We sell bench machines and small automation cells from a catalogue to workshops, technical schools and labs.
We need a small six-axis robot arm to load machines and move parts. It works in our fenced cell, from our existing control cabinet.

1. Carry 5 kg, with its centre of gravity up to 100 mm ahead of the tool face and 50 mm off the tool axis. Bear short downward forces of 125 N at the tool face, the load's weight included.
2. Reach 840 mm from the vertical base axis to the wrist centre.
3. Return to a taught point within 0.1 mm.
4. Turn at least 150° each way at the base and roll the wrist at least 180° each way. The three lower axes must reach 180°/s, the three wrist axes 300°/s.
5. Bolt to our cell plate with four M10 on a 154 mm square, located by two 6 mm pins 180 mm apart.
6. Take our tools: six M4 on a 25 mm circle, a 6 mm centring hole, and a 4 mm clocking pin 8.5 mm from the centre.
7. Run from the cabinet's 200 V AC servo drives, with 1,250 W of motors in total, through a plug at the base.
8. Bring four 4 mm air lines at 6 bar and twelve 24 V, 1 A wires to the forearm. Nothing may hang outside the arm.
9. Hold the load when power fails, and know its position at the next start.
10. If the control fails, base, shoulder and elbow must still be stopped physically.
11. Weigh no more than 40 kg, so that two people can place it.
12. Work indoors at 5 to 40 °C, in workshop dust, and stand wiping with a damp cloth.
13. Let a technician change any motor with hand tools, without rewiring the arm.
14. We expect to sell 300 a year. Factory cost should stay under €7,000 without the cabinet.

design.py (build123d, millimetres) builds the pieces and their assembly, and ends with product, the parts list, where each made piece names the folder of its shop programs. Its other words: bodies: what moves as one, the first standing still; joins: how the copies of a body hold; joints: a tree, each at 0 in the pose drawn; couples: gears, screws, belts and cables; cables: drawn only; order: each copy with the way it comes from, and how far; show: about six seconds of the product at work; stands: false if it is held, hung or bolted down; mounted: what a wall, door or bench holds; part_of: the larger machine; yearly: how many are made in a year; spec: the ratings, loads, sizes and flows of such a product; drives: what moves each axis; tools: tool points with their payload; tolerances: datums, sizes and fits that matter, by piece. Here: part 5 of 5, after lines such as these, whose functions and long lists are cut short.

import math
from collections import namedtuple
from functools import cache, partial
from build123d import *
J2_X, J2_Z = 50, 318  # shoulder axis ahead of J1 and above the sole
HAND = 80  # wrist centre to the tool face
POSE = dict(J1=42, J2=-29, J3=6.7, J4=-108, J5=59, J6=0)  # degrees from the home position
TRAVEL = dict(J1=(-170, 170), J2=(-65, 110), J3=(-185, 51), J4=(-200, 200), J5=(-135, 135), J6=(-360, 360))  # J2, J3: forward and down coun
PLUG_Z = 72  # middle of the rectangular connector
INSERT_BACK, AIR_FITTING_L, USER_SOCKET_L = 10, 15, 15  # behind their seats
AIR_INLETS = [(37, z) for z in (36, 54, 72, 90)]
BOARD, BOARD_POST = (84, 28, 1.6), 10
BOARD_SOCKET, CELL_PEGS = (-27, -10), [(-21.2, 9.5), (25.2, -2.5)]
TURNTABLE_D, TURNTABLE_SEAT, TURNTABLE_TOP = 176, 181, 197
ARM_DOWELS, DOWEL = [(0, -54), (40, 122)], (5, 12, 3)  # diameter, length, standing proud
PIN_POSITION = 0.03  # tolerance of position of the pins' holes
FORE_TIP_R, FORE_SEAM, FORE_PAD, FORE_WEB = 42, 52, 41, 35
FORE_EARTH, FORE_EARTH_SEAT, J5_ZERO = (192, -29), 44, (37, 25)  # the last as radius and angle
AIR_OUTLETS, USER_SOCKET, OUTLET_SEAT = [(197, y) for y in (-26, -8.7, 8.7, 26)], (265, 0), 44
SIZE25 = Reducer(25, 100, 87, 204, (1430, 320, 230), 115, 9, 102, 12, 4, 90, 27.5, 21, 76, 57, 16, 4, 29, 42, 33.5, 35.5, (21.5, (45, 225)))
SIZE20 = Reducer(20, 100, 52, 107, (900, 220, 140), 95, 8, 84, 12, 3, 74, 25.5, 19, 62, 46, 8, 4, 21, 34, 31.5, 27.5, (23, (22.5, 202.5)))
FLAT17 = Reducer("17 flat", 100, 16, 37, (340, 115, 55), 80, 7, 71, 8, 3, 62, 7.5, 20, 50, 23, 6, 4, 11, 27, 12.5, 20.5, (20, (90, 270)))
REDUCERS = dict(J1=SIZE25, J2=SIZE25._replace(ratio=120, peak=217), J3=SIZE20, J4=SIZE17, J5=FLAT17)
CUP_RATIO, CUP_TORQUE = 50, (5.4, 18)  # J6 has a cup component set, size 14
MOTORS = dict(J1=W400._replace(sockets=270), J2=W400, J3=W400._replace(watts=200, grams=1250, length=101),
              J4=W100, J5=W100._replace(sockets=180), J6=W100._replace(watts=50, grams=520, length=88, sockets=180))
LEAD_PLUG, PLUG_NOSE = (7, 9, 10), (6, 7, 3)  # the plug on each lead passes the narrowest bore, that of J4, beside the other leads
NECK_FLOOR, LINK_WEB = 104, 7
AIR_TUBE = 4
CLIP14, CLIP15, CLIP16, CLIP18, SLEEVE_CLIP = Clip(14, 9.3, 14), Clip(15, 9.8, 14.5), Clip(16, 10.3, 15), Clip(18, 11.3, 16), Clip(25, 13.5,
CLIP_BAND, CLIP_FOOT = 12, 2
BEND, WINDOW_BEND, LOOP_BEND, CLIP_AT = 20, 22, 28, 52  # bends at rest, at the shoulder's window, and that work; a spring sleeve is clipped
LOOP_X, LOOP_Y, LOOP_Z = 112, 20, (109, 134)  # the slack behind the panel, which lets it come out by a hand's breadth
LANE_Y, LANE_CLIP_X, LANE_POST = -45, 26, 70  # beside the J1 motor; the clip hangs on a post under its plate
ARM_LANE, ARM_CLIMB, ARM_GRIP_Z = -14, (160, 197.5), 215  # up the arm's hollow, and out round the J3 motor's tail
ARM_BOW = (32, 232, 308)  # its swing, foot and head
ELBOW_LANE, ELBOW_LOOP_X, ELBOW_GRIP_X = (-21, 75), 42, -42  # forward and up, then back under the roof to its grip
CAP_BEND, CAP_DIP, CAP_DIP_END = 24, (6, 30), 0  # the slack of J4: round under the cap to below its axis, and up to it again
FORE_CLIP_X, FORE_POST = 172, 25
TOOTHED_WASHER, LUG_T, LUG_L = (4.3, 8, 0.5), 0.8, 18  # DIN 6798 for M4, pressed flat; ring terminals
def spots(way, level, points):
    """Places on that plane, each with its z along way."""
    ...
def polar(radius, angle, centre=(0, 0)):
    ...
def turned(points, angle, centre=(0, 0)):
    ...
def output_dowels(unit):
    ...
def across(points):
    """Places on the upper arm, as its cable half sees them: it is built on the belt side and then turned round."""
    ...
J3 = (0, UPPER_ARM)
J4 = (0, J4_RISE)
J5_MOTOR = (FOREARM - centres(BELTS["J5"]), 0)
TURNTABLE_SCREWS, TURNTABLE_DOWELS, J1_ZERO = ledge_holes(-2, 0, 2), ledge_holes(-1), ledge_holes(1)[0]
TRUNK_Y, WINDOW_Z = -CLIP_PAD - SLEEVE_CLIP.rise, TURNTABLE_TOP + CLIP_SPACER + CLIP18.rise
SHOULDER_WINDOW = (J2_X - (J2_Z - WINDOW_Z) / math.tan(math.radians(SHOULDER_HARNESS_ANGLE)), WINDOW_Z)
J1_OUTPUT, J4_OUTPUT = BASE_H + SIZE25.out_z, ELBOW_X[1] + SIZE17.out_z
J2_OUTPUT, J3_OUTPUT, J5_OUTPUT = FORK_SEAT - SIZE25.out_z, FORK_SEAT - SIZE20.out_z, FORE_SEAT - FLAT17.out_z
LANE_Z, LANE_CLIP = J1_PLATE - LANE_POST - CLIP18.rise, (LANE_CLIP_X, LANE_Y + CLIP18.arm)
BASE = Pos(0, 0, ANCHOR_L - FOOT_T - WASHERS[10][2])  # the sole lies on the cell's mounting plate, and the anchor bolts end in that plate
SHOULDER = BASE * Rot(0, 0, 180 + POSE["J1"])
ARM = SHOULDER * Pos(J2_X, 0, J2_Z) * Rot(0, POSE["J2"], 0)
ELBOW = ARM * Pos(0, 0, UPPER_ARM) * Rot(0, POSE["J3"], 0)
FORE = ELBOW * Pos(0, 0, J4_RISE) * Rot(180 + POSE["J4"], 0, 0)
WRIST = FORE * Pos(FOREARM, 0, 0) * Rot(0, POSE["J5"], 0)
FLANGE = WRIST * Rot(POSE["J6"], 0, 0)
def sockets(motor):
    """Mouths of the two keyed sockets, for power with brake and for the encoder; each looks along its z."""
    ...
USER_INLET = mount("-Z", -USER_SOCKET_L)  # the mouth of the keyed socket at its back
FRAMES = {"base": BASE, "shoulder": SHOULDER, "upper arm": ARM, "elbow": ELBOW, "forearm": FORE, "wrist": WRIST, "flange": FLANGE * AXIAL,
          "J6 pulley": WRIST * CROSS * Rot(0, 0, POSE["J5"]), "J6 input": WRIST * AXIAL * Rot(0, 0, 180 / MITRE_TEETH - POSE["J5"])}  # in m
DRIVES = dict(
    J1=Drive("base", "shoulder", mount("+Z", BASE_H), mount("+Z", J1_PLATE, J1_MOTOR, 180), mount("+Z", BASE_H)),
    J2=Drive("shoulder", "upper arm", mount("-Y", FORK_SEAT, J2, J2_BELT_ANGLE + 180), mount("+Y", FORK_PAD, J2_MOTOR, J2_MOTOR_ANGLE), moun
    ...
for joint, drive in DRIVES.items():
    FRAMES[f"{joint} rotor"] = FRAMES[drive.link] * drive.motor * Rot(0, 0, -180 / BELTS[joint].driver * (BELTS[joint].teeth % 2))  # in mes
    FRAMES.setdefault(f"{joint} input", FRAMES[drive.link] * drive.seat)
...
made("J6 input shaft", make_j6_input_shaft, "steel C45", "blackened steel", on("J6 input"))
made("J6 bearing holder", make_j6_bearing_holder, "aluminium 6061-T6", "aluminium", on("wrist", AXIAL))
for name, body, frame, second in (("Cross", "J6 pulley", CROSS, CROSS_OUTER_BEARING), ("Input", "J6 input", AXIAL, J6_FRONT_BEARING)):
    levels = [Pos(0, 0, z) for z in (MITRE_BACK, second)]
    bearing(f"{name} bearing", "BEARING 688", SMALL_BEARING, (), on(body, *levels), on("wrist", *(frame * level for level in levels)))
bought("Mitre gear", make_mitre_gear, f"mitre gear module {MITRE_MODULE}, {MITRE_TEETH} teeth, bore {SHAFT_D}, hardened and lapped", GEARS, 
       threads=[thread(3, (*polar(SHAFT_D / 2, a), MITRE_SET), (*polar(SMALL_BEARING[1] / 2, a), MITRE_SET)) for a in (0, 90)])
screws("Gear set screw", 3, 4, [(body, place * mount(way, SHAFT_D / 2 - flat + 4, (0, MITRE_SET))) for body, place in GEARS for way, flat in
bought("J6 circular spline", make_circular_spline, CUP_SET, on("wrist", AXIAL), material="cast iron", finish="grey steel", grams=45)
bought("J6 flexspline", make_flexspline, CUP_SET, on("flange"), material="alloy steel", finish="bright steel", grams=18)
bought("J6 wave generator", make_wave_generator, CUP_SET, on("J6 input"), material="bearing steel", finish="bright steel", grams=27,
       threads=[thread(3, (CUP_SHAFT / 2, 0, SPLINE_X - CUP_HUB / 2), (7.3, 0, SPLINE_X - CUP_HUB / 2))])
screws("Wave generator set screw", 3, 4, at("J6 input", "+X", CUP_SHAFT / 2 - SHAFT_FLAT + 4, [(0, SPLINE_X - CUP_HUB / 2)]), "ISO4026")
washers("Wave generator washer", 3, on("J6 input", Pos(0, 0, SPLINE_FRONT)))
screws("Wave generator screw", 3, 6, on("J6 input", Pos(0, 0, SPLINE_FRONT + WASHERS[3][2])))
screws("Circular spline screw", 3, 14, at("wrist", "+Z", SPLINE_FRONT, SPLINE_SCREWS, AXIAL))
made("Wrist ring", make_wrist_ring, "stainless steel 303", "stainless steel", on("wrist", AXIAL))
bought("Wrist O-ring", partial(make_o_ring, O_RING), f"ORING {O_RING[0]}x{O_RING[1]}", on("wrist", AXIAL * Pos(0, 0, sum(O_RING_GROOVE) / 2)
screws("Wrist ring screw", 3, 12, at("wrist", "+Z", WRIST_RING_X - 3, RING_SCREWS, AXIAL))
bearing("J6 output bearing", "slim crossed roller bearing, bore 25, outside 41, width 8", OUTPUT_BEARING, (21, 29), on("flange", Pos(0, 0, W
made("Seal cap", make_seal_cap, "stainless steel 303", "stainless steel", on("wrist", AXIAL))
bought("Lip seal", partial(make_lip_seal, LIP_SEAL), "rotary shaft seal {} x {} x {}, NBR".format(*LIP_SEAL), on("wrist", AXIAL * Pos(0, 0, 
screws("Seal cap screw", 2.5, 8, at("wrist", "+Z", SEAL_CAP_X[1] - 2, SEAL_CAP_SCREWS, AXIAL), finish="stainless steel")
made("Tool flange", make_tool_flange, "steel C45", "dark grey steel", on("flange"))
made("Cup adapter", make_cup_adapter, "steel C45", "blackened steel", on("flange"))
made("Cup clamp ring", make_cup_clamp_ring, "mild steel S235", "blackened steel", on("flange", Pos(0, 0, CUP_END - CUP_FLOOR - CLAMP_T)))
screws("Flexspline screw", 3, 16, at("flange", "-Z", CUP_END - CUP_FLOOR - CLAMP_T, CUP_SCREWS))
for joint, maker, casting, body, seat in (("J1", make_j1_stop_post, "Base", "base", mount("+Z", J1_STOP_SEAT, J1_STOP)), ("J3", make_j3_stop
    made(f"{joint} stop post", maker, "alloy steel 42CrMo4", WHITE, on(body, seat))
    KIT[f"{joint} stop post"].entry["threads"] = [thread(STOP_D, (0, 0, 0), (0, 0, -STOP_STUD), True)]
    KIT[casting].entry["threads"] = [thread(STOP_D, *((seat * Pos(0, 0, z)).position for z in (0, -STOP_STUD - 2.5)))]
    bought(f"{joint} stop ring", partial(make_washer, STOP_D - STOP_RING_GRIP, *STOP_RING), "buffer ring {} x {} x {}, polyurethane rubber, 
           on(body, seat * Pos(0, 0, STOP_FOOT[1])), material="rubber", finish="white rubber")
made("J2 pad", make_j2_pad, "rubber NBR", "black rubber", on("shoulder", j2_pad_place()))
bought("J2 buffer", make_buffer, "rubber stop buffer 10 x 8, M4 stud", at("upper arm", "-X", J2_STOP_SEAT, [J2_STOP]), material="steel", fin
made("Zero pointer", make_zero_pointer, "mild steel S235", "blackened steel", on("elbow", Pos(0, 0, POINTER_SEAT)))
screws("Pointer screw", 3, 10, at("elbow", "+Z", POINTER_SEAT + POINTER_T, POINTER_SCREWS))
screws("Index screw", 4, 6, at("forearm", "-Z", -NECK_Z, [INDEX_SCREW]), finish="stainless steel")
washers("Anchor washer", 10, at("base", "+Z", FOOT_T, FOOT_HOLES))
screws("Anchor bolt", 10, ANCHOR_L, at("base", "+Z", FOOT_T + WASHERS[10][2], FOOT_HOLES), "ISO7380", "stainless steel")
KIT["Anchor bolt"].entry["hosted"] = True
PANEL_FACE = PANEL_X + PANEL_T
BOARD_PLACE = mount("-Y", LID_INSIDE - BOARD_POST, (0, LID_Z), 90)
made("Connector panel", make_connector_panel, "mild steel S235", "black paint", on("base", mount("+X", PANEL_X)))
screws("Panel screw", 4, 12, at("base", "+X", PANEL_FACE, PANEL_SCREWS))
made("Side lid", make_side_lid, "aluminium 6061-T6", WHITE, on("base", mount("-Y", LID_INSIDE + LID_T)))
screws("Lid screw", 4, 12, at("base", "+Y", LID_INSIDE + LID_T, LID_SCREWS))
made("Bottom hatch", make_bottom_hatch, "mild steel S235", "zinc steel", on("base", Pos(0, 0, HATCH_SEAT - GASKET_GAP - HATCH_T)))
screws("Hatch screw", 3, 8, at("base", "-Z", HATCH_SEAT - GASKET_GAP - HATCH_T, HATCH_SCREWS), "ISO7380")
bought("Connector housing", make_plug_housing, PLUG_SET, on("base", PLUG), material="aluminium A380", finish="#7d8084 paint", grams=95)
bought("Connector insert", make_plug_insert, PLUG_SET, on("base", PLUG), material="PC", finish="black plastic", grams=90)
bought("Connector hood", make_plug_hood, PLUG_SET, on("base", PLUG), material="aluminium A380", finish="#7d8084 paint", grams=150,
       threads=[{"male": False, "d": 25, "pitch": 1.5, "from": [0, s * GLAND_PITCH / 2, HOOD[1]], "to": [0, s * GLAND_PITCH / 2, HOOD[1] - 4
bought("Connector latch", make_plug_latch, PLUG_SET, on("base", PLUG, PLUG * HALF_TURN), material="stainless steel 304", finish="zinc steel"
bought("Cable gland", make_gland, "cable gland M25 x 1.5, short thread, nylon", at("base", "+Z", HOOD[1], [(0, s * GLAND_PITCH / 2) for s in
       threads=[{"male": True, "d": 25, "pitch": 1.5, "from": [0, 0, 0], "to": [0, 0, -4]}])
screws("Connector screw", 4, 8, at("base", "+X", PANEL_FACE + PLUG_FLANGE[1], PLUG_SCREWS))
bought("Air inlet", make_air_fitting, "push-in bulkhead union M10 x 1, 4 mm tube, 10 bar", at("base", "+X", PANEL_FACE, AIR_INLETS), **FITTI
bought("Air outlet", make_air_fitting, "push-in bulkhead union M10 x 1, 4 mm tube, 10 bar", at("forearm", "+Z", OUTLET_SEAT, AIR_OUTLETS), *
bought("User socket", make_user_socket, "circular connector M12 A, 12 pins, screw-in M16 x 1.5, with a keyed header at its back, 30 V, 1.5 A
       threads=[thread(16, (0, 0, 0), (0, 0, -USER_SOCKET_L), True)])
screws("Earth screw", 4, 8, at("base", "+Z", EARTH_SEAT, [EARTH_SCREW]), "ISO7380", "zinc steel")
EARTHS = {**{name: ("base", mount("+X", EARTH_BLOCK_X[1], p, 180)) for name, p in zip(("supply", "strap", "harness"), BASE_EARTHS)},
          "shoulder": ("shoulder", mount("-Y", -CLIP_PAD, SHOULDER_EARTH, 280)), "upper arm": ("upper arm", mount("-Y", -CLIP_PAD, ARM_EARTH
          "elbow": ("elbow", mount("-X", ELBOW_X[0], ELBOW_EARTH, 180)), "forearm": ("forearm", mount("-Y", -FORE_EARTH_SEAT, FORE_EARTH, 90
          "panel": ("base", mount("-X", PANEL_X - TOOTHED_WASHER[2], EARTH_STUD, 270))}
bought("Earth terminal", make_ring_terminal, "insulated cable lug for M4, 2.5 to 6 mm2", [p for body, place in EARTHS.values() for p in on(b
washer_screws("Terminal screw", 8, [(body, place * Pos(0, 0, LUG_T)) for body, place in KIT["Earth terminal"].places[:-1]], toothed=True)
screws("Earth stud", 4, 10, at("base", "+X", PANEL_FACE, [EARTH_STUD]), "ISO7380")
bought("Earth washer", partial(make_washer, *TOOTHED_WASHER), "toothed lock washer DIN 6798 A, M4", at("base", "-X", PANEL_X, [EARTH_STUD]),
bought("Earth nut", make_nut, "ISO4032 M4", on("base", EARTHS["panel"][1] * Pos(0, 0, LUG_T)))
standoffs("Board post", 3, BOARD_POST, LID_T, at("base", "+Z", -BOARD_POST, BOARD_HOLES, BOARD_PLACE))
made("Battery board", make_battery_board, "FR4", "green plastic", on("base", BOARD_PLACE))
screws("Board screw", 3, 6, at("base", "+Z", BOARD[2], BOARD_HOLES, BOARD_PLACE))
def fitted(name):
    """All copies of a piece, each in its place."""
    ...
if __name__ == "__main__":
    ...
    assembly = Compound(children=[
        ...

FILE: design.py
        *fitted("J5 motor screw"),  # J5 motor screw
        *fitted("J5 motor key"),  # J5 motor key
        *fitted("J5 motor pulley"),  # J5 motor pulley
        *fitted("J5 pulley set screw"),  # J5 pulley set screw
        *fitted("J5 belt"),  # J5 belt
        *fitted("J5 motor plate"),  # J5 motor plate
        *fitted("J5 plate screw"),  # J5 plate screw
        *fitted("J6 motor stator"),  # J6 motor stator
        *fitted("J6 motor brake"),  # J6 motor brake
        *fitted("J6 motor encoder"),  # J6 motor encoder
        *fitted("J6 motor rotor"),  # J6 motor rotor
        *fitted("J6 motor screw"),  # J6 motor screw
        *fitted("J6 motor key"),  # J6 motor key
        *fitted("J6 motor pulley"),  # J6 motor pulley
        *fitted("J6 pulley set screw"),  # J6 pulley set screw
        *fitted("J6 belt"),  # J6 belt
        *fitted("J6 motor plate"),  # J6 motor plate
        *fitted("J6 plate screw"),  # J6 plate screw
        *fitted("J2 support inner ring"),  # J2 support inner ring
        *fitted("J2 support outer ring"),  # J2 support outer ring
        *fitted("J3 support inner ring"),  # J3 support inner ring
        *fitted("J3 support outer ring"),  # J3 support outer ring
        *fitted("J5 support inner ring"),  # J5 support inner ring
        *fitted("J5 support outer ring"),  # J5 support outer ring
        *fitted("Stub axle"),  # Stub axle
        *fitted("J2 stub screw"),  # J2 stub screw
        *fitted("J3 stub screw"),  # J3 stub screw
        *fitted("J1 cable tube"),  # J1 cable tube
        *fitted("J1 tube screw"),  # J1 tube screw
        *fitted("J4 cable tube"),  # J4 cable tube
        *fitted("J4 tube screw"),  # J4 tube screw
        *fitted("Spring sleeve"),  # Spring sleeve
        *fitted("Base clip post"),  # Base clip post
        *fitted("Turntable clip spacer"),  # Turntable clip spacer
        *fitted("Clip bracket"),  # Clip bracket
        *fitted("Bracket screw"),  # Bracket screw
        *fitted("Forearm clip post"),  # Forearm clip post
        *fitted("Harness clip"),  # Harness clip
        *fitted("Harness clip screw"),  # Harness clip screw
        *fitted("Base clip"),  # Base clip
        *fitted("Base clip screw"),  # Base clip screw
        *fitted("Turntable clip"),  # Turntable clip
        *fitted("Turntable clip screw"),  # Turntable clip screw
        *fitted("Shoulder grip"),  # Shoulder grip
        *fitted("Shoulder grip screw"),  # Shoulder grip screw
        *fitted("Upper arm grip"),  # Upper arm grip
        *fitted("Upper arm grip screw"),  # Upper arm grip screw
        *fitted("Elbow grip"),  # Elbow grip
        *fitted("Elbow grip screw"),  # Elbow grip screw
        *fitted("Forearm grip"),  # Forearm grip
        *fitted("Forearm grip screw"),  # Forearm grip screw
        *fitted("Power plug"),  # Power plug
        *fitted("Encoder plug"),  # Encoder plug
        *fitted("User plug"),  # User plug
        *fitted("Cross cartridge"),  # Cross cartridge
        *fitted("Cartridge screw"),  # Cartridge screw
        *fitted("Cartridge O-ring"),  # Cartridge O-ring
        *fitted("Cross seal"),  # Cross seal
        *fitted("Grease plug"),  # Grease plug
        *fitted("J6 pulley shaft"),  # J6 pulley shaft
        *fitted("J6 input shaft"),  # J6 input shaft
        *fitted("J6 bearing holder"),  # J6 bearing holder
        *fitted("Cross bearing inner ring"),  # Cross bearing inner ring
        *fitted("Cross bearing outer ring"),  # Cross bearing outer ring
        *fitted("Input bearing inner ring"),  # Input bearing inner ring
        *fitted("Input bearing outer ring"),  # Input bearing outer ring
        *fitted("Mitre gear"),  # Mitre gear
        *fitted("Gear set screw"),  # Gear set screw
        *fitted("J6 circular spline"),  # J6 circular spline
        *fitted("J6 flexspline"),  # J6 flexspline
        *fitted("J6 wave generator"),  # J6 wave generator
        *fitted("Wave generator set screw"),  # Wave generator set screw
        *fitted("Wave generator washer"),  # Wave generator washer
        *fitted("Wave generator screw"),  # Wave generator screw
        *fitted("Circular spline screw"),  # Circular spline screw
        *fitted("Wrist ring"),  # Wrist ring
        *fitted("Wrist O-ring"),  # Wrist O-ring
        *fitted("Wrist ring screw"),  # Wrist ring screw
        *fitted("J6 output bearing inner ring"),  # J6 output bearing inner ring
        *fitted("J6 output bearing outer ring"),  # J6 output bearing outer ring
        *fitted("Seal cap"),  # Seal cap
        *fitted("Lip seal"),  # Lip seal
        *fitted("Seal cap screw"),  # Seal cap screw
        *fitted("Tool flange"),  # Tool flange
        *fitted("Cup adapter"),  # Cup adapter
        *fitted("Cup clamp ring"),  # Cup clamp ring
        *fitted("Flexspline screw"),  # Flexspline screw
        *fitted("J1 stop post"),  # J1 stop post
        *fitted("J1 stop ring"),  # J1 stop ring
        *fitted("J3 stop post"),  # J3 stop post
        *fitted("J3 stop ring"),  # J3 stop ring
        *fitted("J2 pad"),  # J2 pad
        *fitted("J2 buffer"),  # J2 buffer
        *fitted("Zero pointer"),  # Zero pointer
        *fitted("Pointer screw"),  # Pointer screw
        *fitted("Index screw"),  # Index screw
        *fitted("Anchor washer"),  # Anchor washer
        *fitted("Anchor bolt"),  # Anchor bolt
        *fitted("Connector panel"),  # Connector panel
        *fitted("Panel screw"),  # Panel screw
        *fitted("Side lid"),  # Side lid
        *fitted("Lid screw"),  # Lid screw
        *fitted("Bottom hatch"),  # Bottom hatch
        *fitted("Hatch screw"),  # Hatch screw
        *fitted("Connector housing"),  # Connector housing
        *fitted("Connector insert"),  # Connector insert
        *fitted("Connector hood"),  # Connector hood
        *fitted("Connector latch"),  # Connector latch
        *fitted("Cable gland"),  # Cable gland
        *fitted("Connector screw"),  # Connector screw
        *fitted("Air inlet"),  # Air inlet
        *fitted("Air outlet"),  # Air outlet
        *fitted("User socket"),  # User socket
        *fitted("Earth screw"),  # Earth screw
        *fitted("Earth terminal"),  # Earth terminal
        *fitted("Terminal screw"),  # Terminal screw
        *fitted("Earth stud"),  # Earth stud
        *fitted("Earth washer"),  # Earth washer
        *fitted("Earth nut"),  # Earth nut
        *fitted("Board post"),  # Board post
        *fitted("Battery board"),  # Battery board
        *fitted("Board screw"),  # Board screw
    ])


# ================================================================ product
def copies(name, *numbers):
    return [f"{name}-{k}" for k in numbers or range(1, len(KIT[name].places) + 1)]


def place_of(copy):
    name, number = copy.rsplit("-", 1)
    return KIT[name].places[int(number) - 1][1]


def point(frame, *p):
    return [round(v, 4) for v in (frame * Pos(*p)).position]


def heading(frame, *way):
    return [round(v, 6) for v in (frame * Pos(*way)).position - frame.position]


def put(what, way=(0, 0, 1), travel=60, frame=None):
    """A step of the order. The way from which the copies come is seen from a frame, or else from the first of them."""
    names = [c for w in ([what] if isinstance(what, str) else what) for c in (copies(w) if w in KIT else [w])]
    if way is None:
        return {"put": names}
    frame = frame or place_of(names[0])
    if isinstance(way, list):
        return {"put": names, "path": [heading(frame, *move) for move in way]}
    return {"put": names, "from": heading(frame, *way), "travel": travel}


def each_side(name, travel=60):
    half = len(KIT[name].places) // 2
    return [put(copies(name)[:half], travel=travel), put(copies(name)[half:], travel=travel)]


def group(name, steps, way, frame, travel=150):
    return [{"group": name, "steps": steps}, put("@" + name, way, travel, frame)]


def rings(name, number=1):
    return [f"{name} inner ring-{number}", f"{name} outer ring-{number}"]


X, Y, Z, BACK, FAR, BELOW = (1, 0, 0), (0, 1, 0), (0, 0, 1), (-1, 0, 0), (0, -1, 0), (0, 0, -1)


def reducer_bench(joint):
    """The reducer gets its pulley on the bench."""
    return [put([f"{joint} reducer {part}" for part in ("housing", "output", "input")], None), put(f"{joint} pulley", BELOW), put(f"{joint} pulley screw")]


def reducer_steps(joint, way):
    # The J5 flange screws stay slack until the cross cartridge is in its bearing
    return [*group(f"{joint} reducer", reducer_bench(joint), way, FRAMES[DRIVES[joint].link]), put(f"{joint} flange screw")]


def motor_steps(joint, way, travel=160):
    """The motor gets its plate and pulley on the bench; the belt goes on before the plate is slid tight. Those of J1 and J4 ride in on their motors' pulleys."""
    rotor, belt = FRAMES[f"{joint} rotor"], [{"put": copies(f"{joint} belt"), "in_place": "wound"}]
    steps = [put([f"{joint} motor {part}" for part in ("stator", "brake", "encoder", "rotor")], None), put(f"{joint} motor key"), put(f"{joint} motor plate", Z, frame=rotor), put(f"{joint} motor screw"),
             put(f"{joint} motor pulley", Z, frame=rotor), *each_side(f"{joint} pulley set screw")]
    if joint in ("J1", "J4"):
        steps, belt = [*steps, *[put("Base clip post")] * (joint == "J1"), *belt], []
    return [*group(f"{joint} motor", steps, way, rotor, travel), *belt, put(f"{joint} plate screw", travel=travel)]


def plug_steps(joint, way=Z, travel=60):
    """The way is seen from the link that carries the motor."""
    number, frame = list(MOTORS).index(joint) + 1, FRAMES[DRIVES[joint].link]
    return [put([f"Power plug-{number}", f"Encoder plug-{number}"], way, travel, frame)]


def clip_steps(name, travel=60):
    return [put(name, travel=travel), put(f"{name} screw", travel=travel)]


def earth_steps(*names):
    numbers = [list(EARTHS).index(name) + 1 for name in names]
    return [put(copies("Earth terminal", *numbers)), put(copies("Terminal screw", *numbers))]


def cover_steps(link, covers, frame):
    return [step for k, way in enumerate((Y, FAR)) for step in (put(f"{link} gasket-{k + 1}", way, frame=frame), put(covers[k], way, frame=frame))] + each_side(f"{link} cover screw")


# The harness is one finished and tested loom. It is drawn in from the base as the links go on, plugs first, and the bare air tubes after it; sleeves and clips are slipped over it
# Upper arm and forearm are closed on the bench, where a straight driver reaches all their screws.
ORDER = [
    put("Base", None), *reducer_steps("J1", Z), *motor_steps("J1", BELOW), *plug_steps("J1", [(0, 0, 30), (130, 0, 0)]), put("J1 stop post"), put("J1 stop ring"), put("Earth screw"),
    put("Base clip", [(-30, 0, 0), (0, 10, 0), (0, 0, -120)], frame=BASE), put("Base clip screw", travel=120), *earth_steps("supply", "strap", "harness"),
    put("Hatch gasket", BELOW), put("Bottom hatch", BELOW), put("Hatch screw"), put("Anchor washer", travel=170), put("Anchor bolt", travel=190),
    *group("turntable", [put("Turntable", None), put("Turntable dowel"), put("Turntable diamond pin", BELOW)], Z, SHOULDER, 60),
    put("J1 output dowel"), put("J1 output screw"), put("J1 cable tube", travel=100), put("J1 tube screw"), put("Turntable clip spacer"), *clip_steps("Turntable clip"),
    put("Shoulder"), put("Turntable screw"), put("J2 pad"), *reducer_steps("J2", [(0, -43, 0), (0, 0, 150)]),
    *group("upper arm", [put("Upper arm drive half", None), put("Dowel", BELOW), put("Diamond pin", BELOW), put("J2 buffer"), *reducer_steps("J3", FAR),
                         *group("elbow", [put("Elbow block", None), put("J3 stop post"), put("J3 stop ring")], FAR, ARM),
                         put("J3 output dowel", travel=100), put("J3 output screw", travel=100), put(rings("J3 support"), BELOW),
                         put("Upper arm cable half", FAR, frame=ARM), put("Upper arm screw", travel=100), put("Fork screw", travel=90), put("Stub axle-2"), put("J3 stub screw")], [(0, -2.5, 0), (200, 0, 0)], ARM),
    put("J2 output dowel", travel=130), put("J2 output screw", travel=130), put(rings("J2 support"), BELOW), put("Stub axle-1"), put("J2 stub screw"),
    *motor_steps("J2", Z), *plug_steps("J2", FAR), *motor_steps("J3", Z), *plug_steps("J3", FAR),
    *group("forearm", [*reducer_bench("J4"), put("Neck", X), put("J4 output screw"), put("J4 cable tube", travel=130), put("J4 tube screw"), put("Index screw"),
                       put("Forearm", X), put("Neck bolt", travel=90), *each_side("Neck screw"), put("Forearm clip post", travel=110)], X, ELBOW),
    put("J4 flange screw", travel=160), *motor_steps("J4", BELOW), *plug_steps("J4", [(5, 0, 0), (0, 0, 15), (-60, 0, 0)]), put("Zero pointer"), put("Pointer screw"),
    *reducer_steps("J5", [(0, -20, 0), (120, 0, 0)]), *group("wrist", [put("Wrist housing", None), put("J5 output dowel", BELOW)], [(0, -7.5, 0), (120, 0, 0)], WRIST),
    put("J5 output screw", travel=100), put(rings("J5 support"), BELOW),
    *group("cross shaft", [put("Cross cartridge", None), put(rings("Cross bearing", 1), BELOW), put(rings("Cross bearing", 2)), put("Cross seal"), put("Cartridge O-ring", BELOW),
                           put("J6 pulley shaft"), put("Mitre gear-1", BELOW), put("Gear set screw-1"), put("Gear set screw-2")], FAR, WRIST),
    put("Cartridge screw"), put("Grease plug", travel=20),
    *group("J6 input", [put("J6 bearing holder", None), put(rings("Input bearing", 1), BELOW), put(rings("Input bearing", 2)),
                        *group("wave generator", [put("J6 input shaft", None), put("J6 wave generator"), put("Wave generator washer"), put("Wave generator screw"), put("Wave generator set screw")], X, WRIST),
                        put("Mitre gear-2", BELOW), put("Gear set screw-3"), put("Gear set screw-4")], X, WRIST),
    put("J6 circular spline"), put("Circular spline screw"),
    *group("J6 output", [put("Wrist ring", None), put("Wrist O-ring", BELOW), put(rings("J6 output bearing")), put("Tool flange"), put("Cup adapter", BELOW), put("J6 flexspline", BELOW), put("Cup clamp ring", BELOW),
                         put("Flexspline screw"), *group("seal cap", [put("Seal cap", None), put("Lip seal")], X, WRIST), put("Seal cap screw")], X, WRIST),
    put("Wrist ring screw"), put("Air outlet"), put("User socket"), put("User plug", [(0, 0, -15), (0, -80, 0)], frame=FORE),
    *motor_steps("J5", Z), *plug_steps("J5", [(0, 4, 0), (-12, 0, 0), (0, -50, 0)]), *motor_steps("J6", Z), *plug_steps("J6", [(0, -4, 0), (-10, 0, 0), (0, 70, 0)]),
    *(step for k in (1, 2) for step in group(f"guide {k}", [put(f"Spring sleeve-{k}", None), put(f"Harness clip-{k}", X)], FAR, ARM)), put("Harness clip screw"),
    *clip_steps("Shoulder grip"), *clip_steps("Upper arm grip"),
    *group("elbow grip", [put("Clip bracket", None), *clip_steps("Elbow grip")], BACK, ELBOW), put("Bracket screw"), *clip_steps("Forearm grip", 90),
    *(step for link in ("shoulder", "upper arm", "elbow", "forearm") for step in earth_steps(link)),
    put("Panel gasket"),
    *group("panel", [put("Connector panel", None), put([f"Connector {part}" for part in ("housing", "insert", "hood", "latch")]), put("Connector screw", travel=120), put("Cable gland"),
                     put("Air inlet"), put("Earth stud"), put("Earth washer"), put(copies("Earth terminal")[-1]), put("Earth nut")], X, BASE),
    put("Panel screw"), put("Lid gasket", BELOW),
    *group("lid", [put("Side lid", None), put("Board post"), put("Battery board"), put("Board screw")], Y, BASE), put("Lid screw"),
    *cover_steps("Shoulder", ["Shoulder belt cover", "Shoulder cable cover"], SHOULDER), put("Shoulder clip screw"),
    *cover_steps("Upper arm", copies("Upper arm cover"), ARM), *each_side("Upper arm clip screw"),
    put("Elbow gasket", BELOW), put("Elbow cap", BACK), put("Elbow cap screw"), *cover_steps("Forearm", copies("Forearm cover"), FORE),
    *each_side("Forearm clip screw")]

# Each axis: the link that it turns, its direction there, and degrees a second. The motors then run at 4500 to 6000 rpm.
AXES = dict(J1=("shoulder", Z, 270), J2=("upper arm", Y, 200), J3=("elbow", Y, 270), J4=("forearm", X, 330), J5=("wrist", Y, 330), J6=("flange", Z, 540))
# Rated and peak torque are the reducers'; at 75 % efficiency every motor gives as much or more. Stretched level with 5 kg, the arm asks 113 N m of J2:
# over the 87 at which its reducer lasts its rated life, but under the 140 that it may bear on average, the motor's steady 171 and the brake's 229.
# There its peak speeds the payload up at 1.2 g; worked fast at that reach and load, it lasts a quarter to a half of that life. The next size does not fit the barrel.
# J5 holds 5 kg at up to 200 from the tool face; J6 at up to 110 from its axis.
TORQUES = {**{joint: (unit.rated, unit.peak) for joint, unit in REDUCERS.items()}, "J6": CUP_TORQUE}


def hinge(name, parent, body, axis=Z, **more):
    return {"name": name, "type": "hinge", "on": parent, "moves": body, "at": point(FRAMES[body], 0, 0, 0), "axis": heading(FRAMES[body], *axis), **more}


def sense(joint):
    """1 if a reducer's z looks along its joint's axis, else -1."""
    body, axis = AXES[joint][:2]
    return round(Vector(heading(FRAMES[body], *axis)).dot(Vector(heading(FRAMES[f"{joint} input"], *Z))))


JOINTS, COUPLES = [hinge("J6 pulley", "wrist", "J6 pulley")], []
for (joint, (body, axis, *_)), parent in zip(AXES.items(), ["base", *(a[0] for a in AXES.values())]):
    JOINTS += [hinge(joint, parent, body, axis, range=[end - POSE[joint] for end in TRAVEL[joint]]), hinge(f"{joint} input", parent, f"{joint} input"), hinge(f"{joint} rotor", DRIVES[joint].link, f"{joint} rotor")]
for joint, unit in REDUCERS.items():
    COUPLES += [{"follows": f"{joint} input", "drive": joint, "ratio": -unit.ratio * sense(joint), "between": [f"{joint} reducer input-1", f"{joint} reducer output-1"], "unit": True},
                {"follows": f"{joint} rotor", "drive": f"{joint} input", "between": [f"{joint} motor pulley-1", f"{joint} pulley-1"], "belt": f"{joint} belt-1"}]
COUPLES += [{"follows": "J6 input", "drive": "J6", "ratio": -CUP_RATIO, "between": ["J6 wave generator-1", "J6 flexspline-1"], "unit": True},
            {"follows": "J6 pulley", "drive": "J6 input", "ratio": -1, "between": copies("Mitre gear")},
            {"follows": "J6 rotor", "drive": "J6 pulley", "between": ["J6 motor pulley-1", "J6 pulley shaft-1"], "belt": "J6 belt-1"}]

SUPPORT_SEATS = dict(J2="Upper arm cable half-1", J3="Elbow block-1", J5="Forearm-1")
DOWEL_SEATS = {"Dowel": "Upper arm drive half-1", "Diamond pin": "Upper arm drive half-1", "Turntable dowel": "Turntable-1", "Turntable diamond pin": "Turntable-1",
               "J1 output dowel": "Turntable-1", "J2 output dowel": "Upper arm drive half-1", "J3 output dowel": "Elbow block-1", "J5 output dowel": "Wrist housing-1"}


def lay(corners):
    """The middle line of the harness through (body, point, bend radius, twist before it): a station of (body, point, direction, side) at both ends of each bend."""
    points = [Vector(point(FRAMES[body], *p)) for body, p, *_ in corners]
    ways = [(b - a).normalized() for a, b in zip(points, points[1:])]
    side, stations = Vector(X), []
    for (body, _, radius, *twist), here, before, after in zip(corners, points, ways[:1] + ways, ways + ways[-1:]):
        turn = before.get_angle(after) if radius else 0
        reach = radius * math.tan(math.radians(turn / 2))
        side = side.rotate(Axis((0, 0, 0), before), sum(twist))
        if not stations or (here - before * reach - stations[-1][1]).length > 3:
            stations.append((body, here - before * reach, before, side))
        if radius:
            side = side.rotate(Axis((0, 0, 0), before.cross(after)), turn)
            stations.append((body, here + after * reach, after, side))
    return stations

GRIPPED = CLIP_BAND / 2
CAP_LANE = ELBOW_GRIP_X - GRIPPED - CAP_BEND
UNDER_COVER, ARM_GRIPPED = (SHOULDER_WINDOW[0], TRUNK_Y, WINDOW_Z), (0, TRUNK_Y, ARM_GRIP_Z + GRIPPED)
TRUNK = lay([("base", (LOOP_X, LOOP_Y, LOOP_Z[0]), 0), ("base", (LOOP_X, LOOP_Y, LOOP_Z[1]), BEND), ("base", (LOOP_X, LANE_Y, LOOP_Z[1]), BEND), ("base", (LOOP_X, LANE_Y, LANE_Z), BEND),
             ("base", (0, LANE_Y, LANE_Z), BEND), ("base", (0, 0, LANE_Z), BEND),
             ("shoulder", (0, 0, WINDOW_Z), BEND), ("shoulder", (SHOULDER_WINDOW[0], -10, WINDOW_Z), BEND), ("shoulder", UNDER_COVER, WINDOW_BEND), ("shoulder", (J2_X, TRUNK_Y, J2_Z), LOOP_BEND),
             ("upper arm", (0, ARM_LANE, 0), BEND), ("upper arm", (0, ARM_LANE, ARM_CLIMB[0]), BEND), ("upper arm", (0, TRUNK_Y, ARM_CLIMB[1]), BEND), ("upper arm", ARM_GRIPPED, 0),
             *(("upper arm", (x, TRUNK_Y, z), LOOP_BEND) for x, z in ((0, ARM_BOW[1]), (ARM_BOW[0], sum(ARM_BOW[1:]) / 2), (0, ARM_BOW[2]), J3)),
             ("elbow", (0, ELBOW_LANE[0], 0), LOOP_BEND), ("elbow", (ELBOW_LOOP_X, *ELBOW_LANE), LOOP_BEND),
             ("elbow", (CAP_LANE, *ELBOW_LANE), CAP_BEND), ("elbow", (CAP_LANE, *CAP_DIP), CAP_BEND), ("elbow", (CAP_DIP_END, *J4), 4 * CAP_BEND, -20),
             ("forearm", (NECK_FLOOR, 0, 0), 0, -50), ("forearm", (FORE_CLIP_X + GRIPPED, FORE_WEB - FORE_POST - CLIP14.rise, 0), 0)])


def station(body, p):
    """The number of the station that lies nearest to a point."""
    return min(range(len(TRUNK)), key=lambda k: (TRUNK[k][1] - Vector(point(FRAMES[body], *p))).length)


# Motor power has an insert of its own there; the loom runs unbroken from it to the plugs.
#   motor power, one servo drive each, 3 x 200 V AC: J1 and J2 2.8 A (8.4 A peak) on 0.75 mm2, J3 1.5 A (4.5 A) on 0.5 mm2, J4 and J5 0.9 A (2.7 A) and J6 0.6 A (1.8 A) on 0.3 mm2.
#     Orange: three phases and earth, twisted, with a brake pair of 0.2 mm2. Each drive watches its motor's current and trips on overload
#   brakes, one relay output each, 24 V DC, 0.3 A; the stop circuit in the cabinet takes the drives' torque off and lets all six brakes close
#   encoders, 5 V DC, 0.15 A each, serial to their drives; green: three screened pairs of 0.08 mm2. Behind the connector their battery pairs are spliced to the red pair of the battery board
#   user wires, 12 x 24 V DC, 1 A, on 0.14 mm2 to the socket on the forearm; black
#   protective earth, yellow: 2.5 mm2 to the block in the base, and from there 1.5 mm2 to the panel and from link to link. A lug takes two such cores, or one folded double
# The four blue lines are air tubes of 4 mm for 6 bar, not cables
# The lines have no jackets: they are loose ETFE cores, greased where they twist between the clips on both sides of J1 to J4, and they fill under half of each bore.
# A new J4 belt goes over the forearm's leads, drawn back through their tube; a new J1 belt over the insert and air tubes, taken out of the panel.
AIR_LINES = [f"air {k + 1}" for k in range(len(AIR_INLETS))]
CORE = {"earth": 2.2, **{f"{joint} encoder": 3 for joint in ("J6", "J4", "J5", "J3", "J2")}}  # diameters, in their order round the bundle
RING = {**dict.fromkeys(AIR_LINES, AIR_TUBE), "J3 power": 4, "J4 power": 3.5, "user": 4, "J5 power": 3.5, "J6 power": 3.5, "J2 power": 4.5}
SIZES = {**CORE, **RING, "J1 power": RING["J2 power"], "J1 encoder": CORE["J2 encoder"]}
LAST = dict(J2=station("shoulder", (SHOULDER_WINDOW[0], TRUNK_Y + WINDOW_BEND, WINDOW_Z)), J3=station("upper arm", ARM_GRIPPED), J4=station("elbow", (CAP_LANE + CAP_BEND, *CAP_DIP)))


def last(line):
    return LAST.get(line[:2], len(TRUNK) - 1)


def in_lay(line, k):
    """A line's point at a station. The thin lines lie in the middle and the others round them; they close up as the motors' lines leave."""
    core, ring = ({name: d for name, d in layer.items() if name == line or last(name) > k or last(name) == len(TRUNK) - 1 or last(name) == k == last(line)} for layer in (CORE, RING))
    layer, radius = core if line in core else ring, sum(core.values()) / len(core) / (2 * math.sin(math.pi / len(core)))
    before = sum(list(layer.values())[:list(layer).index(line)])
    u, v = polar(radius + (line in ring) * (max(core.values()) + layer[line]) / 2, 360 * (before + layer[line] / 2) / sum(layer.values()))
    body, here, way, side = TRUNK[k]
    return [body, [round(c, 3) for c in here + side * u + way.cross(side) * v], [round(c, 5) for c in way]]


def strand(line, first, end):
    return [in_lay(line, k) for k in range(first, end + 1)]


def via(body, p, way, frame=Pos()):
    return [body, point(FRAMES[body] * frame, *p), heading(FRAMES[body] * frame, *Vector(way).normalized())]


def pin(y, z):
    return via("base", (PANEL_FACE - INSERT_BACK, y, PLUG_Z + z), BACK)


def plugged(line):
    joint, kind = line.split()
    return via(DRIVES[joint].link, (0, 0, LEAD_PLUG[2]), BELOW, DRIVES[joint].motor * sockets(MOTORS[joint])[kind == "encoder"])


def lug(name, way=BACK):
    body, place = EARTHS[name]
    return via(body, (LUG_L, 0, 2.5), way, place)


def cable(line, *through, d=None):
    colour = next(colour for word, colour in dict(power="orange", encoder="green", air="blue", user="black", earth="yellow", battery="red").items() if word in line)
    return {"d": d or SIZES[line], "finish": f"{colour} plastic", "through": list(through)}


# Where each line starts in the base, and the way by which it ends.
STARTS = {**{line: pin(y, 8 * n - 32) for y, lines in ((0, list(CORE)[1:]), (10, list(RING)[len(AIR_LINES):])) for n, line in enumerate(lines)},
          **{line: via("base", (PANEL_FACE - AIR_FITTING_L, *inlet), BACK) for line, inlet in zip(AIR_LINES, AIR_INLETS)}}
UNDER_J5 = {line: via("forearm", (J5_MOTOR[0], y, -28), X) for line, y in (("J6 encoder", -24), ("J6 power", -17), ("user", -28))}
ENDS = {**{line: [plugged(line)] for line in SIZES if line[:2] in MOTORS},
        "J2 power": [via("shoulder", (8, -92, 243), (-1, 0.2, 0.9)), plugged("J2 power")], "J3 power": [via("upper arm", (10, -65, 234), (0.4, 1, 0.2)), plugged("J3 power")],
        **{line: [via("elbow", (x, y, 23), (0.1, slant, -1)), plugged(line)] for line, x, y, slant in (("J4 power", -30, 0, -0.7), ("J4 encoder", -31, 3, -0.1))},
        **{line: [UNDER_J5[line], plugged(line)] for line in ("J6 power", "J6 encoder")},
        **{line: [via("forearm", (*outlet, OUTLET_SEAT - AIR_FITTING_L), Z)] for line, outlet in zip(AIR_LINES, AIR_OUTLETS[::-1])},
        "user": [UNDER_J5["user"], via("forearm", (0, 0, LEAD_PLUG[2]), BELOW, USER_PLACE * USER_INLET)]}
CABLES = [cable(line, start, *strand(line, 0, last(line)), *ENDS[line]) for line, start in STARTS.items()]

# The earth wire leaves the harness for the lug on each link that carries a motor, and returns to it.
CABLES += [cable("earth", lug("harness", X), *strand("earth", station("base", (LOOP_X, LANE_Y + BEND, LOOP_Z[1])), LAST["J2"]), via("shoulder", (20, -67, 239), (-0.6, 0.1, 1)), lug("shoulder")),
           cable("earth", lug("shoulder", X), via("shoulder", (9, -70, 256), (0.3, -0.1, -1)), via("shoulder", (13, -72, 232), (0.2, -0.1, -1)), via("shoulder", (29, -77, 216), X),
                 *strand("earth", LAST["J2"] + 1, LAST["J3"]), via("upper arm", (-16, -73, 237), (-1, 0.4, 0)), lug("upper arm")),
           cable("earth", lug("upper arm", X), *strand("earth", LAST["J3"] + 2, LAST["J4"] - 1), lug("elbow")),
           cable("earth", lug("elbow", X), *strand("earth", LAST["J4"] + 1, last("earth")), via("forearm", (FORE_EARTH[0], -26, 4), FAR), lug("forearm"))]

# The lines that stay in the base hang in loops, so that panel and lid come off.
CABLES += [cable("earth", pin(-10, -32), via("base", (114, -18, 62), Z), via("base", (128, -6, 106), (0.3, 1, 0.6)), lug("supply"), d=3),
           cable("earth", lug("panel", X), via("base", (134, -36, 66), (-0.7, 0.7, 0)), via("base", (126, -22, 100), Z), via("base", (131, 0, 123), (0.3, 1, 0)), lug("strap")),
           cable("battery", pin(-10, 8), via("base", (102, 18, 76), (-0.4, 1, 0)), via("base", (72, 50, 84), (-1, 0.2, 0.5)), via("base", (32, 54, 112), BACK), via("base", (10, 52, 80), BELOW),
                 via("base", (*BOARD_SOCKET, BOARD[2]), BELOW, BOARD_PLACE), d=2.5)]
CABLES += [cable(line, pin(-10, z), via("base", (103, 6, z + 90), (-0.2, 0.8, 1)), via("base", (x + 20, 40, z + 128), (-1, 0.3, 0)), via("base", (x, 37, 70), BELOW), plugged(line))
           for line, x, z in (("J1 power", 57, -16), ("J1 encoder", 68, -24))]


def pin_holes(way, level, points):
    """Reamed holes, as points on their axes, with the zone in which they are held to the pilot or the round dowel."""
    return [{"at": [round(c, 3) for c in place.position], "size": "H7", "position": PIN_POSITION} for place in spots(way, level, points)]


PIN_HOLES = {"Turntable": pin_holes("+Z", J1_OUTPUT + 3, output_dowels(SIZE25)) + pin_holes("+Z", TURNTABLE_SEAT - 3, TURNTABLE_DOWELS),
             "Shoulder": pin_holes("+Z", TURNTABLE_SEAT + 3, TURNTABLE_DOWELS),
             "Upper arm drive half": pin_holes("+Y", J2_OUTPUT - 3, output_dowels(SIZE25)) + pin_holes("+Y", 3, ARM_DOWELS),
             "Upper arm cable half": pin_holes("+Y", 3, across(ARM_DOWELS)),
             "Elbow block": pin_holes("+Y", J3_OUTPUT - 3, output_dowels(SIZE20)),
             "Wrist housing": pin_holes("+Y", J5_OUTPUT - 3, turned(output_dowels(FLAT17), 90))}

product = {
    "name": "Six-axis industrial robot arm, 5 kg payload",
    "yearly": 300,
    "pieces": {name: item.entry for name, item in KIT.items()},
    "bodies": {body: [copy for name, item in KIT.items() for copy, (owner, _) in zip(copies(name), item.places) if owner == body] for body in FRAMES},
    # Dowels and shanks are m6, pressed in dry and 0.02 to 0.04 tight. The pins of J1 to J3 are drawn by their threads from the side of the screws' heads.
    # Each diamond pin is set with its lands square to the line to the pilot's centre, or to its round dowel.
    "joins": [*([dowel, seat, "press"] for name, seat in DOWEL_SEATS.items() for dowel in copies(name)),
              ["Lip seal-1", "Seal cap-1", "press"], ["Cross seal-1", "Cross cartridge-1", "press"],
              *([f"Spring sleeve-{k}", f"Harness clip-{k}", "clamp"] for k in (1, 2)),
              ["J2 pad-1", "Shoulder-1", "glue"], *([f"{joint} stop ring-1", f"{joint} stop post-1", "press"] for joint in ("J1", "J3")),
              *([plug, f"{joint} motor encoder-1", "press"] for name in ("Power plug", "Encoder plug") for plug, joint in zip(copies(name), MOTORS)), ["User plug-1", "User socket-1", "press"],
              *([f"{joint} support outer ring-1", seat, "press"] for joint, seat in SUPPORT_SEATS.items())],
    "joints": JOINTS,
    "couples": COUPLES,
    "drives": [{"joint": joint, "by": [f"{joint} motor stator-1", f"{joint} motor rotor-1"], "rated": rated, "peak": peak, "speed": AXES[joint][2], "brake": True, **({"with": "J5"} if joint == "J6" else {})}
               for joint, (rated, peak) in TORQUES.items()],
    "tools": [{"on": "Tool flange-1", "at": point(FLANGE, HAND, 0, 0), "payload_kg": 5}],
    "tolerances": {name: {"features": holes} for name, holes in PIN_HOLES.items()},
    "cables": CABLES,
    "order": ORDER,
    "show": [{"move": {"J1": -20, "J2": 65, "J3": 5, "J4": 108, "J5": -101, "J6": 0}, "seconds": 1.4}, {"move": {"J2": 15, "J3": 20, "J5": -136}, "seconds": 0.8},
             {"move": {"J1": 110, "J6": 200}, "seconds": 1.2}, {"move": {"J2": 90, "J3": -55, "J5": -136, "J6": 360}, "seconds": 1.1},
             {"move": {"J1": 0, "J2": 0, "J3": 0, "J4": 0, "J5": 0, "J6": 0}, "seconds": 1.6}],
    "stands": False,
    "part_of": "robot cell",  # its fence keeps hands from the forks and stops, which pinch
    "mounted": ["Base-1", *copies("Anchor bolt")],
    "spec": {"grams": 30000,
             "volts": 200, "watts": sum(motor.watts for motor in MOTORS.values()),
             "loads": [{"on": "Tool flange-1", "newtons": 125, "way": [0, 0, -1], "at": point(FLANGE, HAND, 0, 0)}]},  # the payload, speeding up at 1.5 g, which the arm reaches when it is drawn in
}
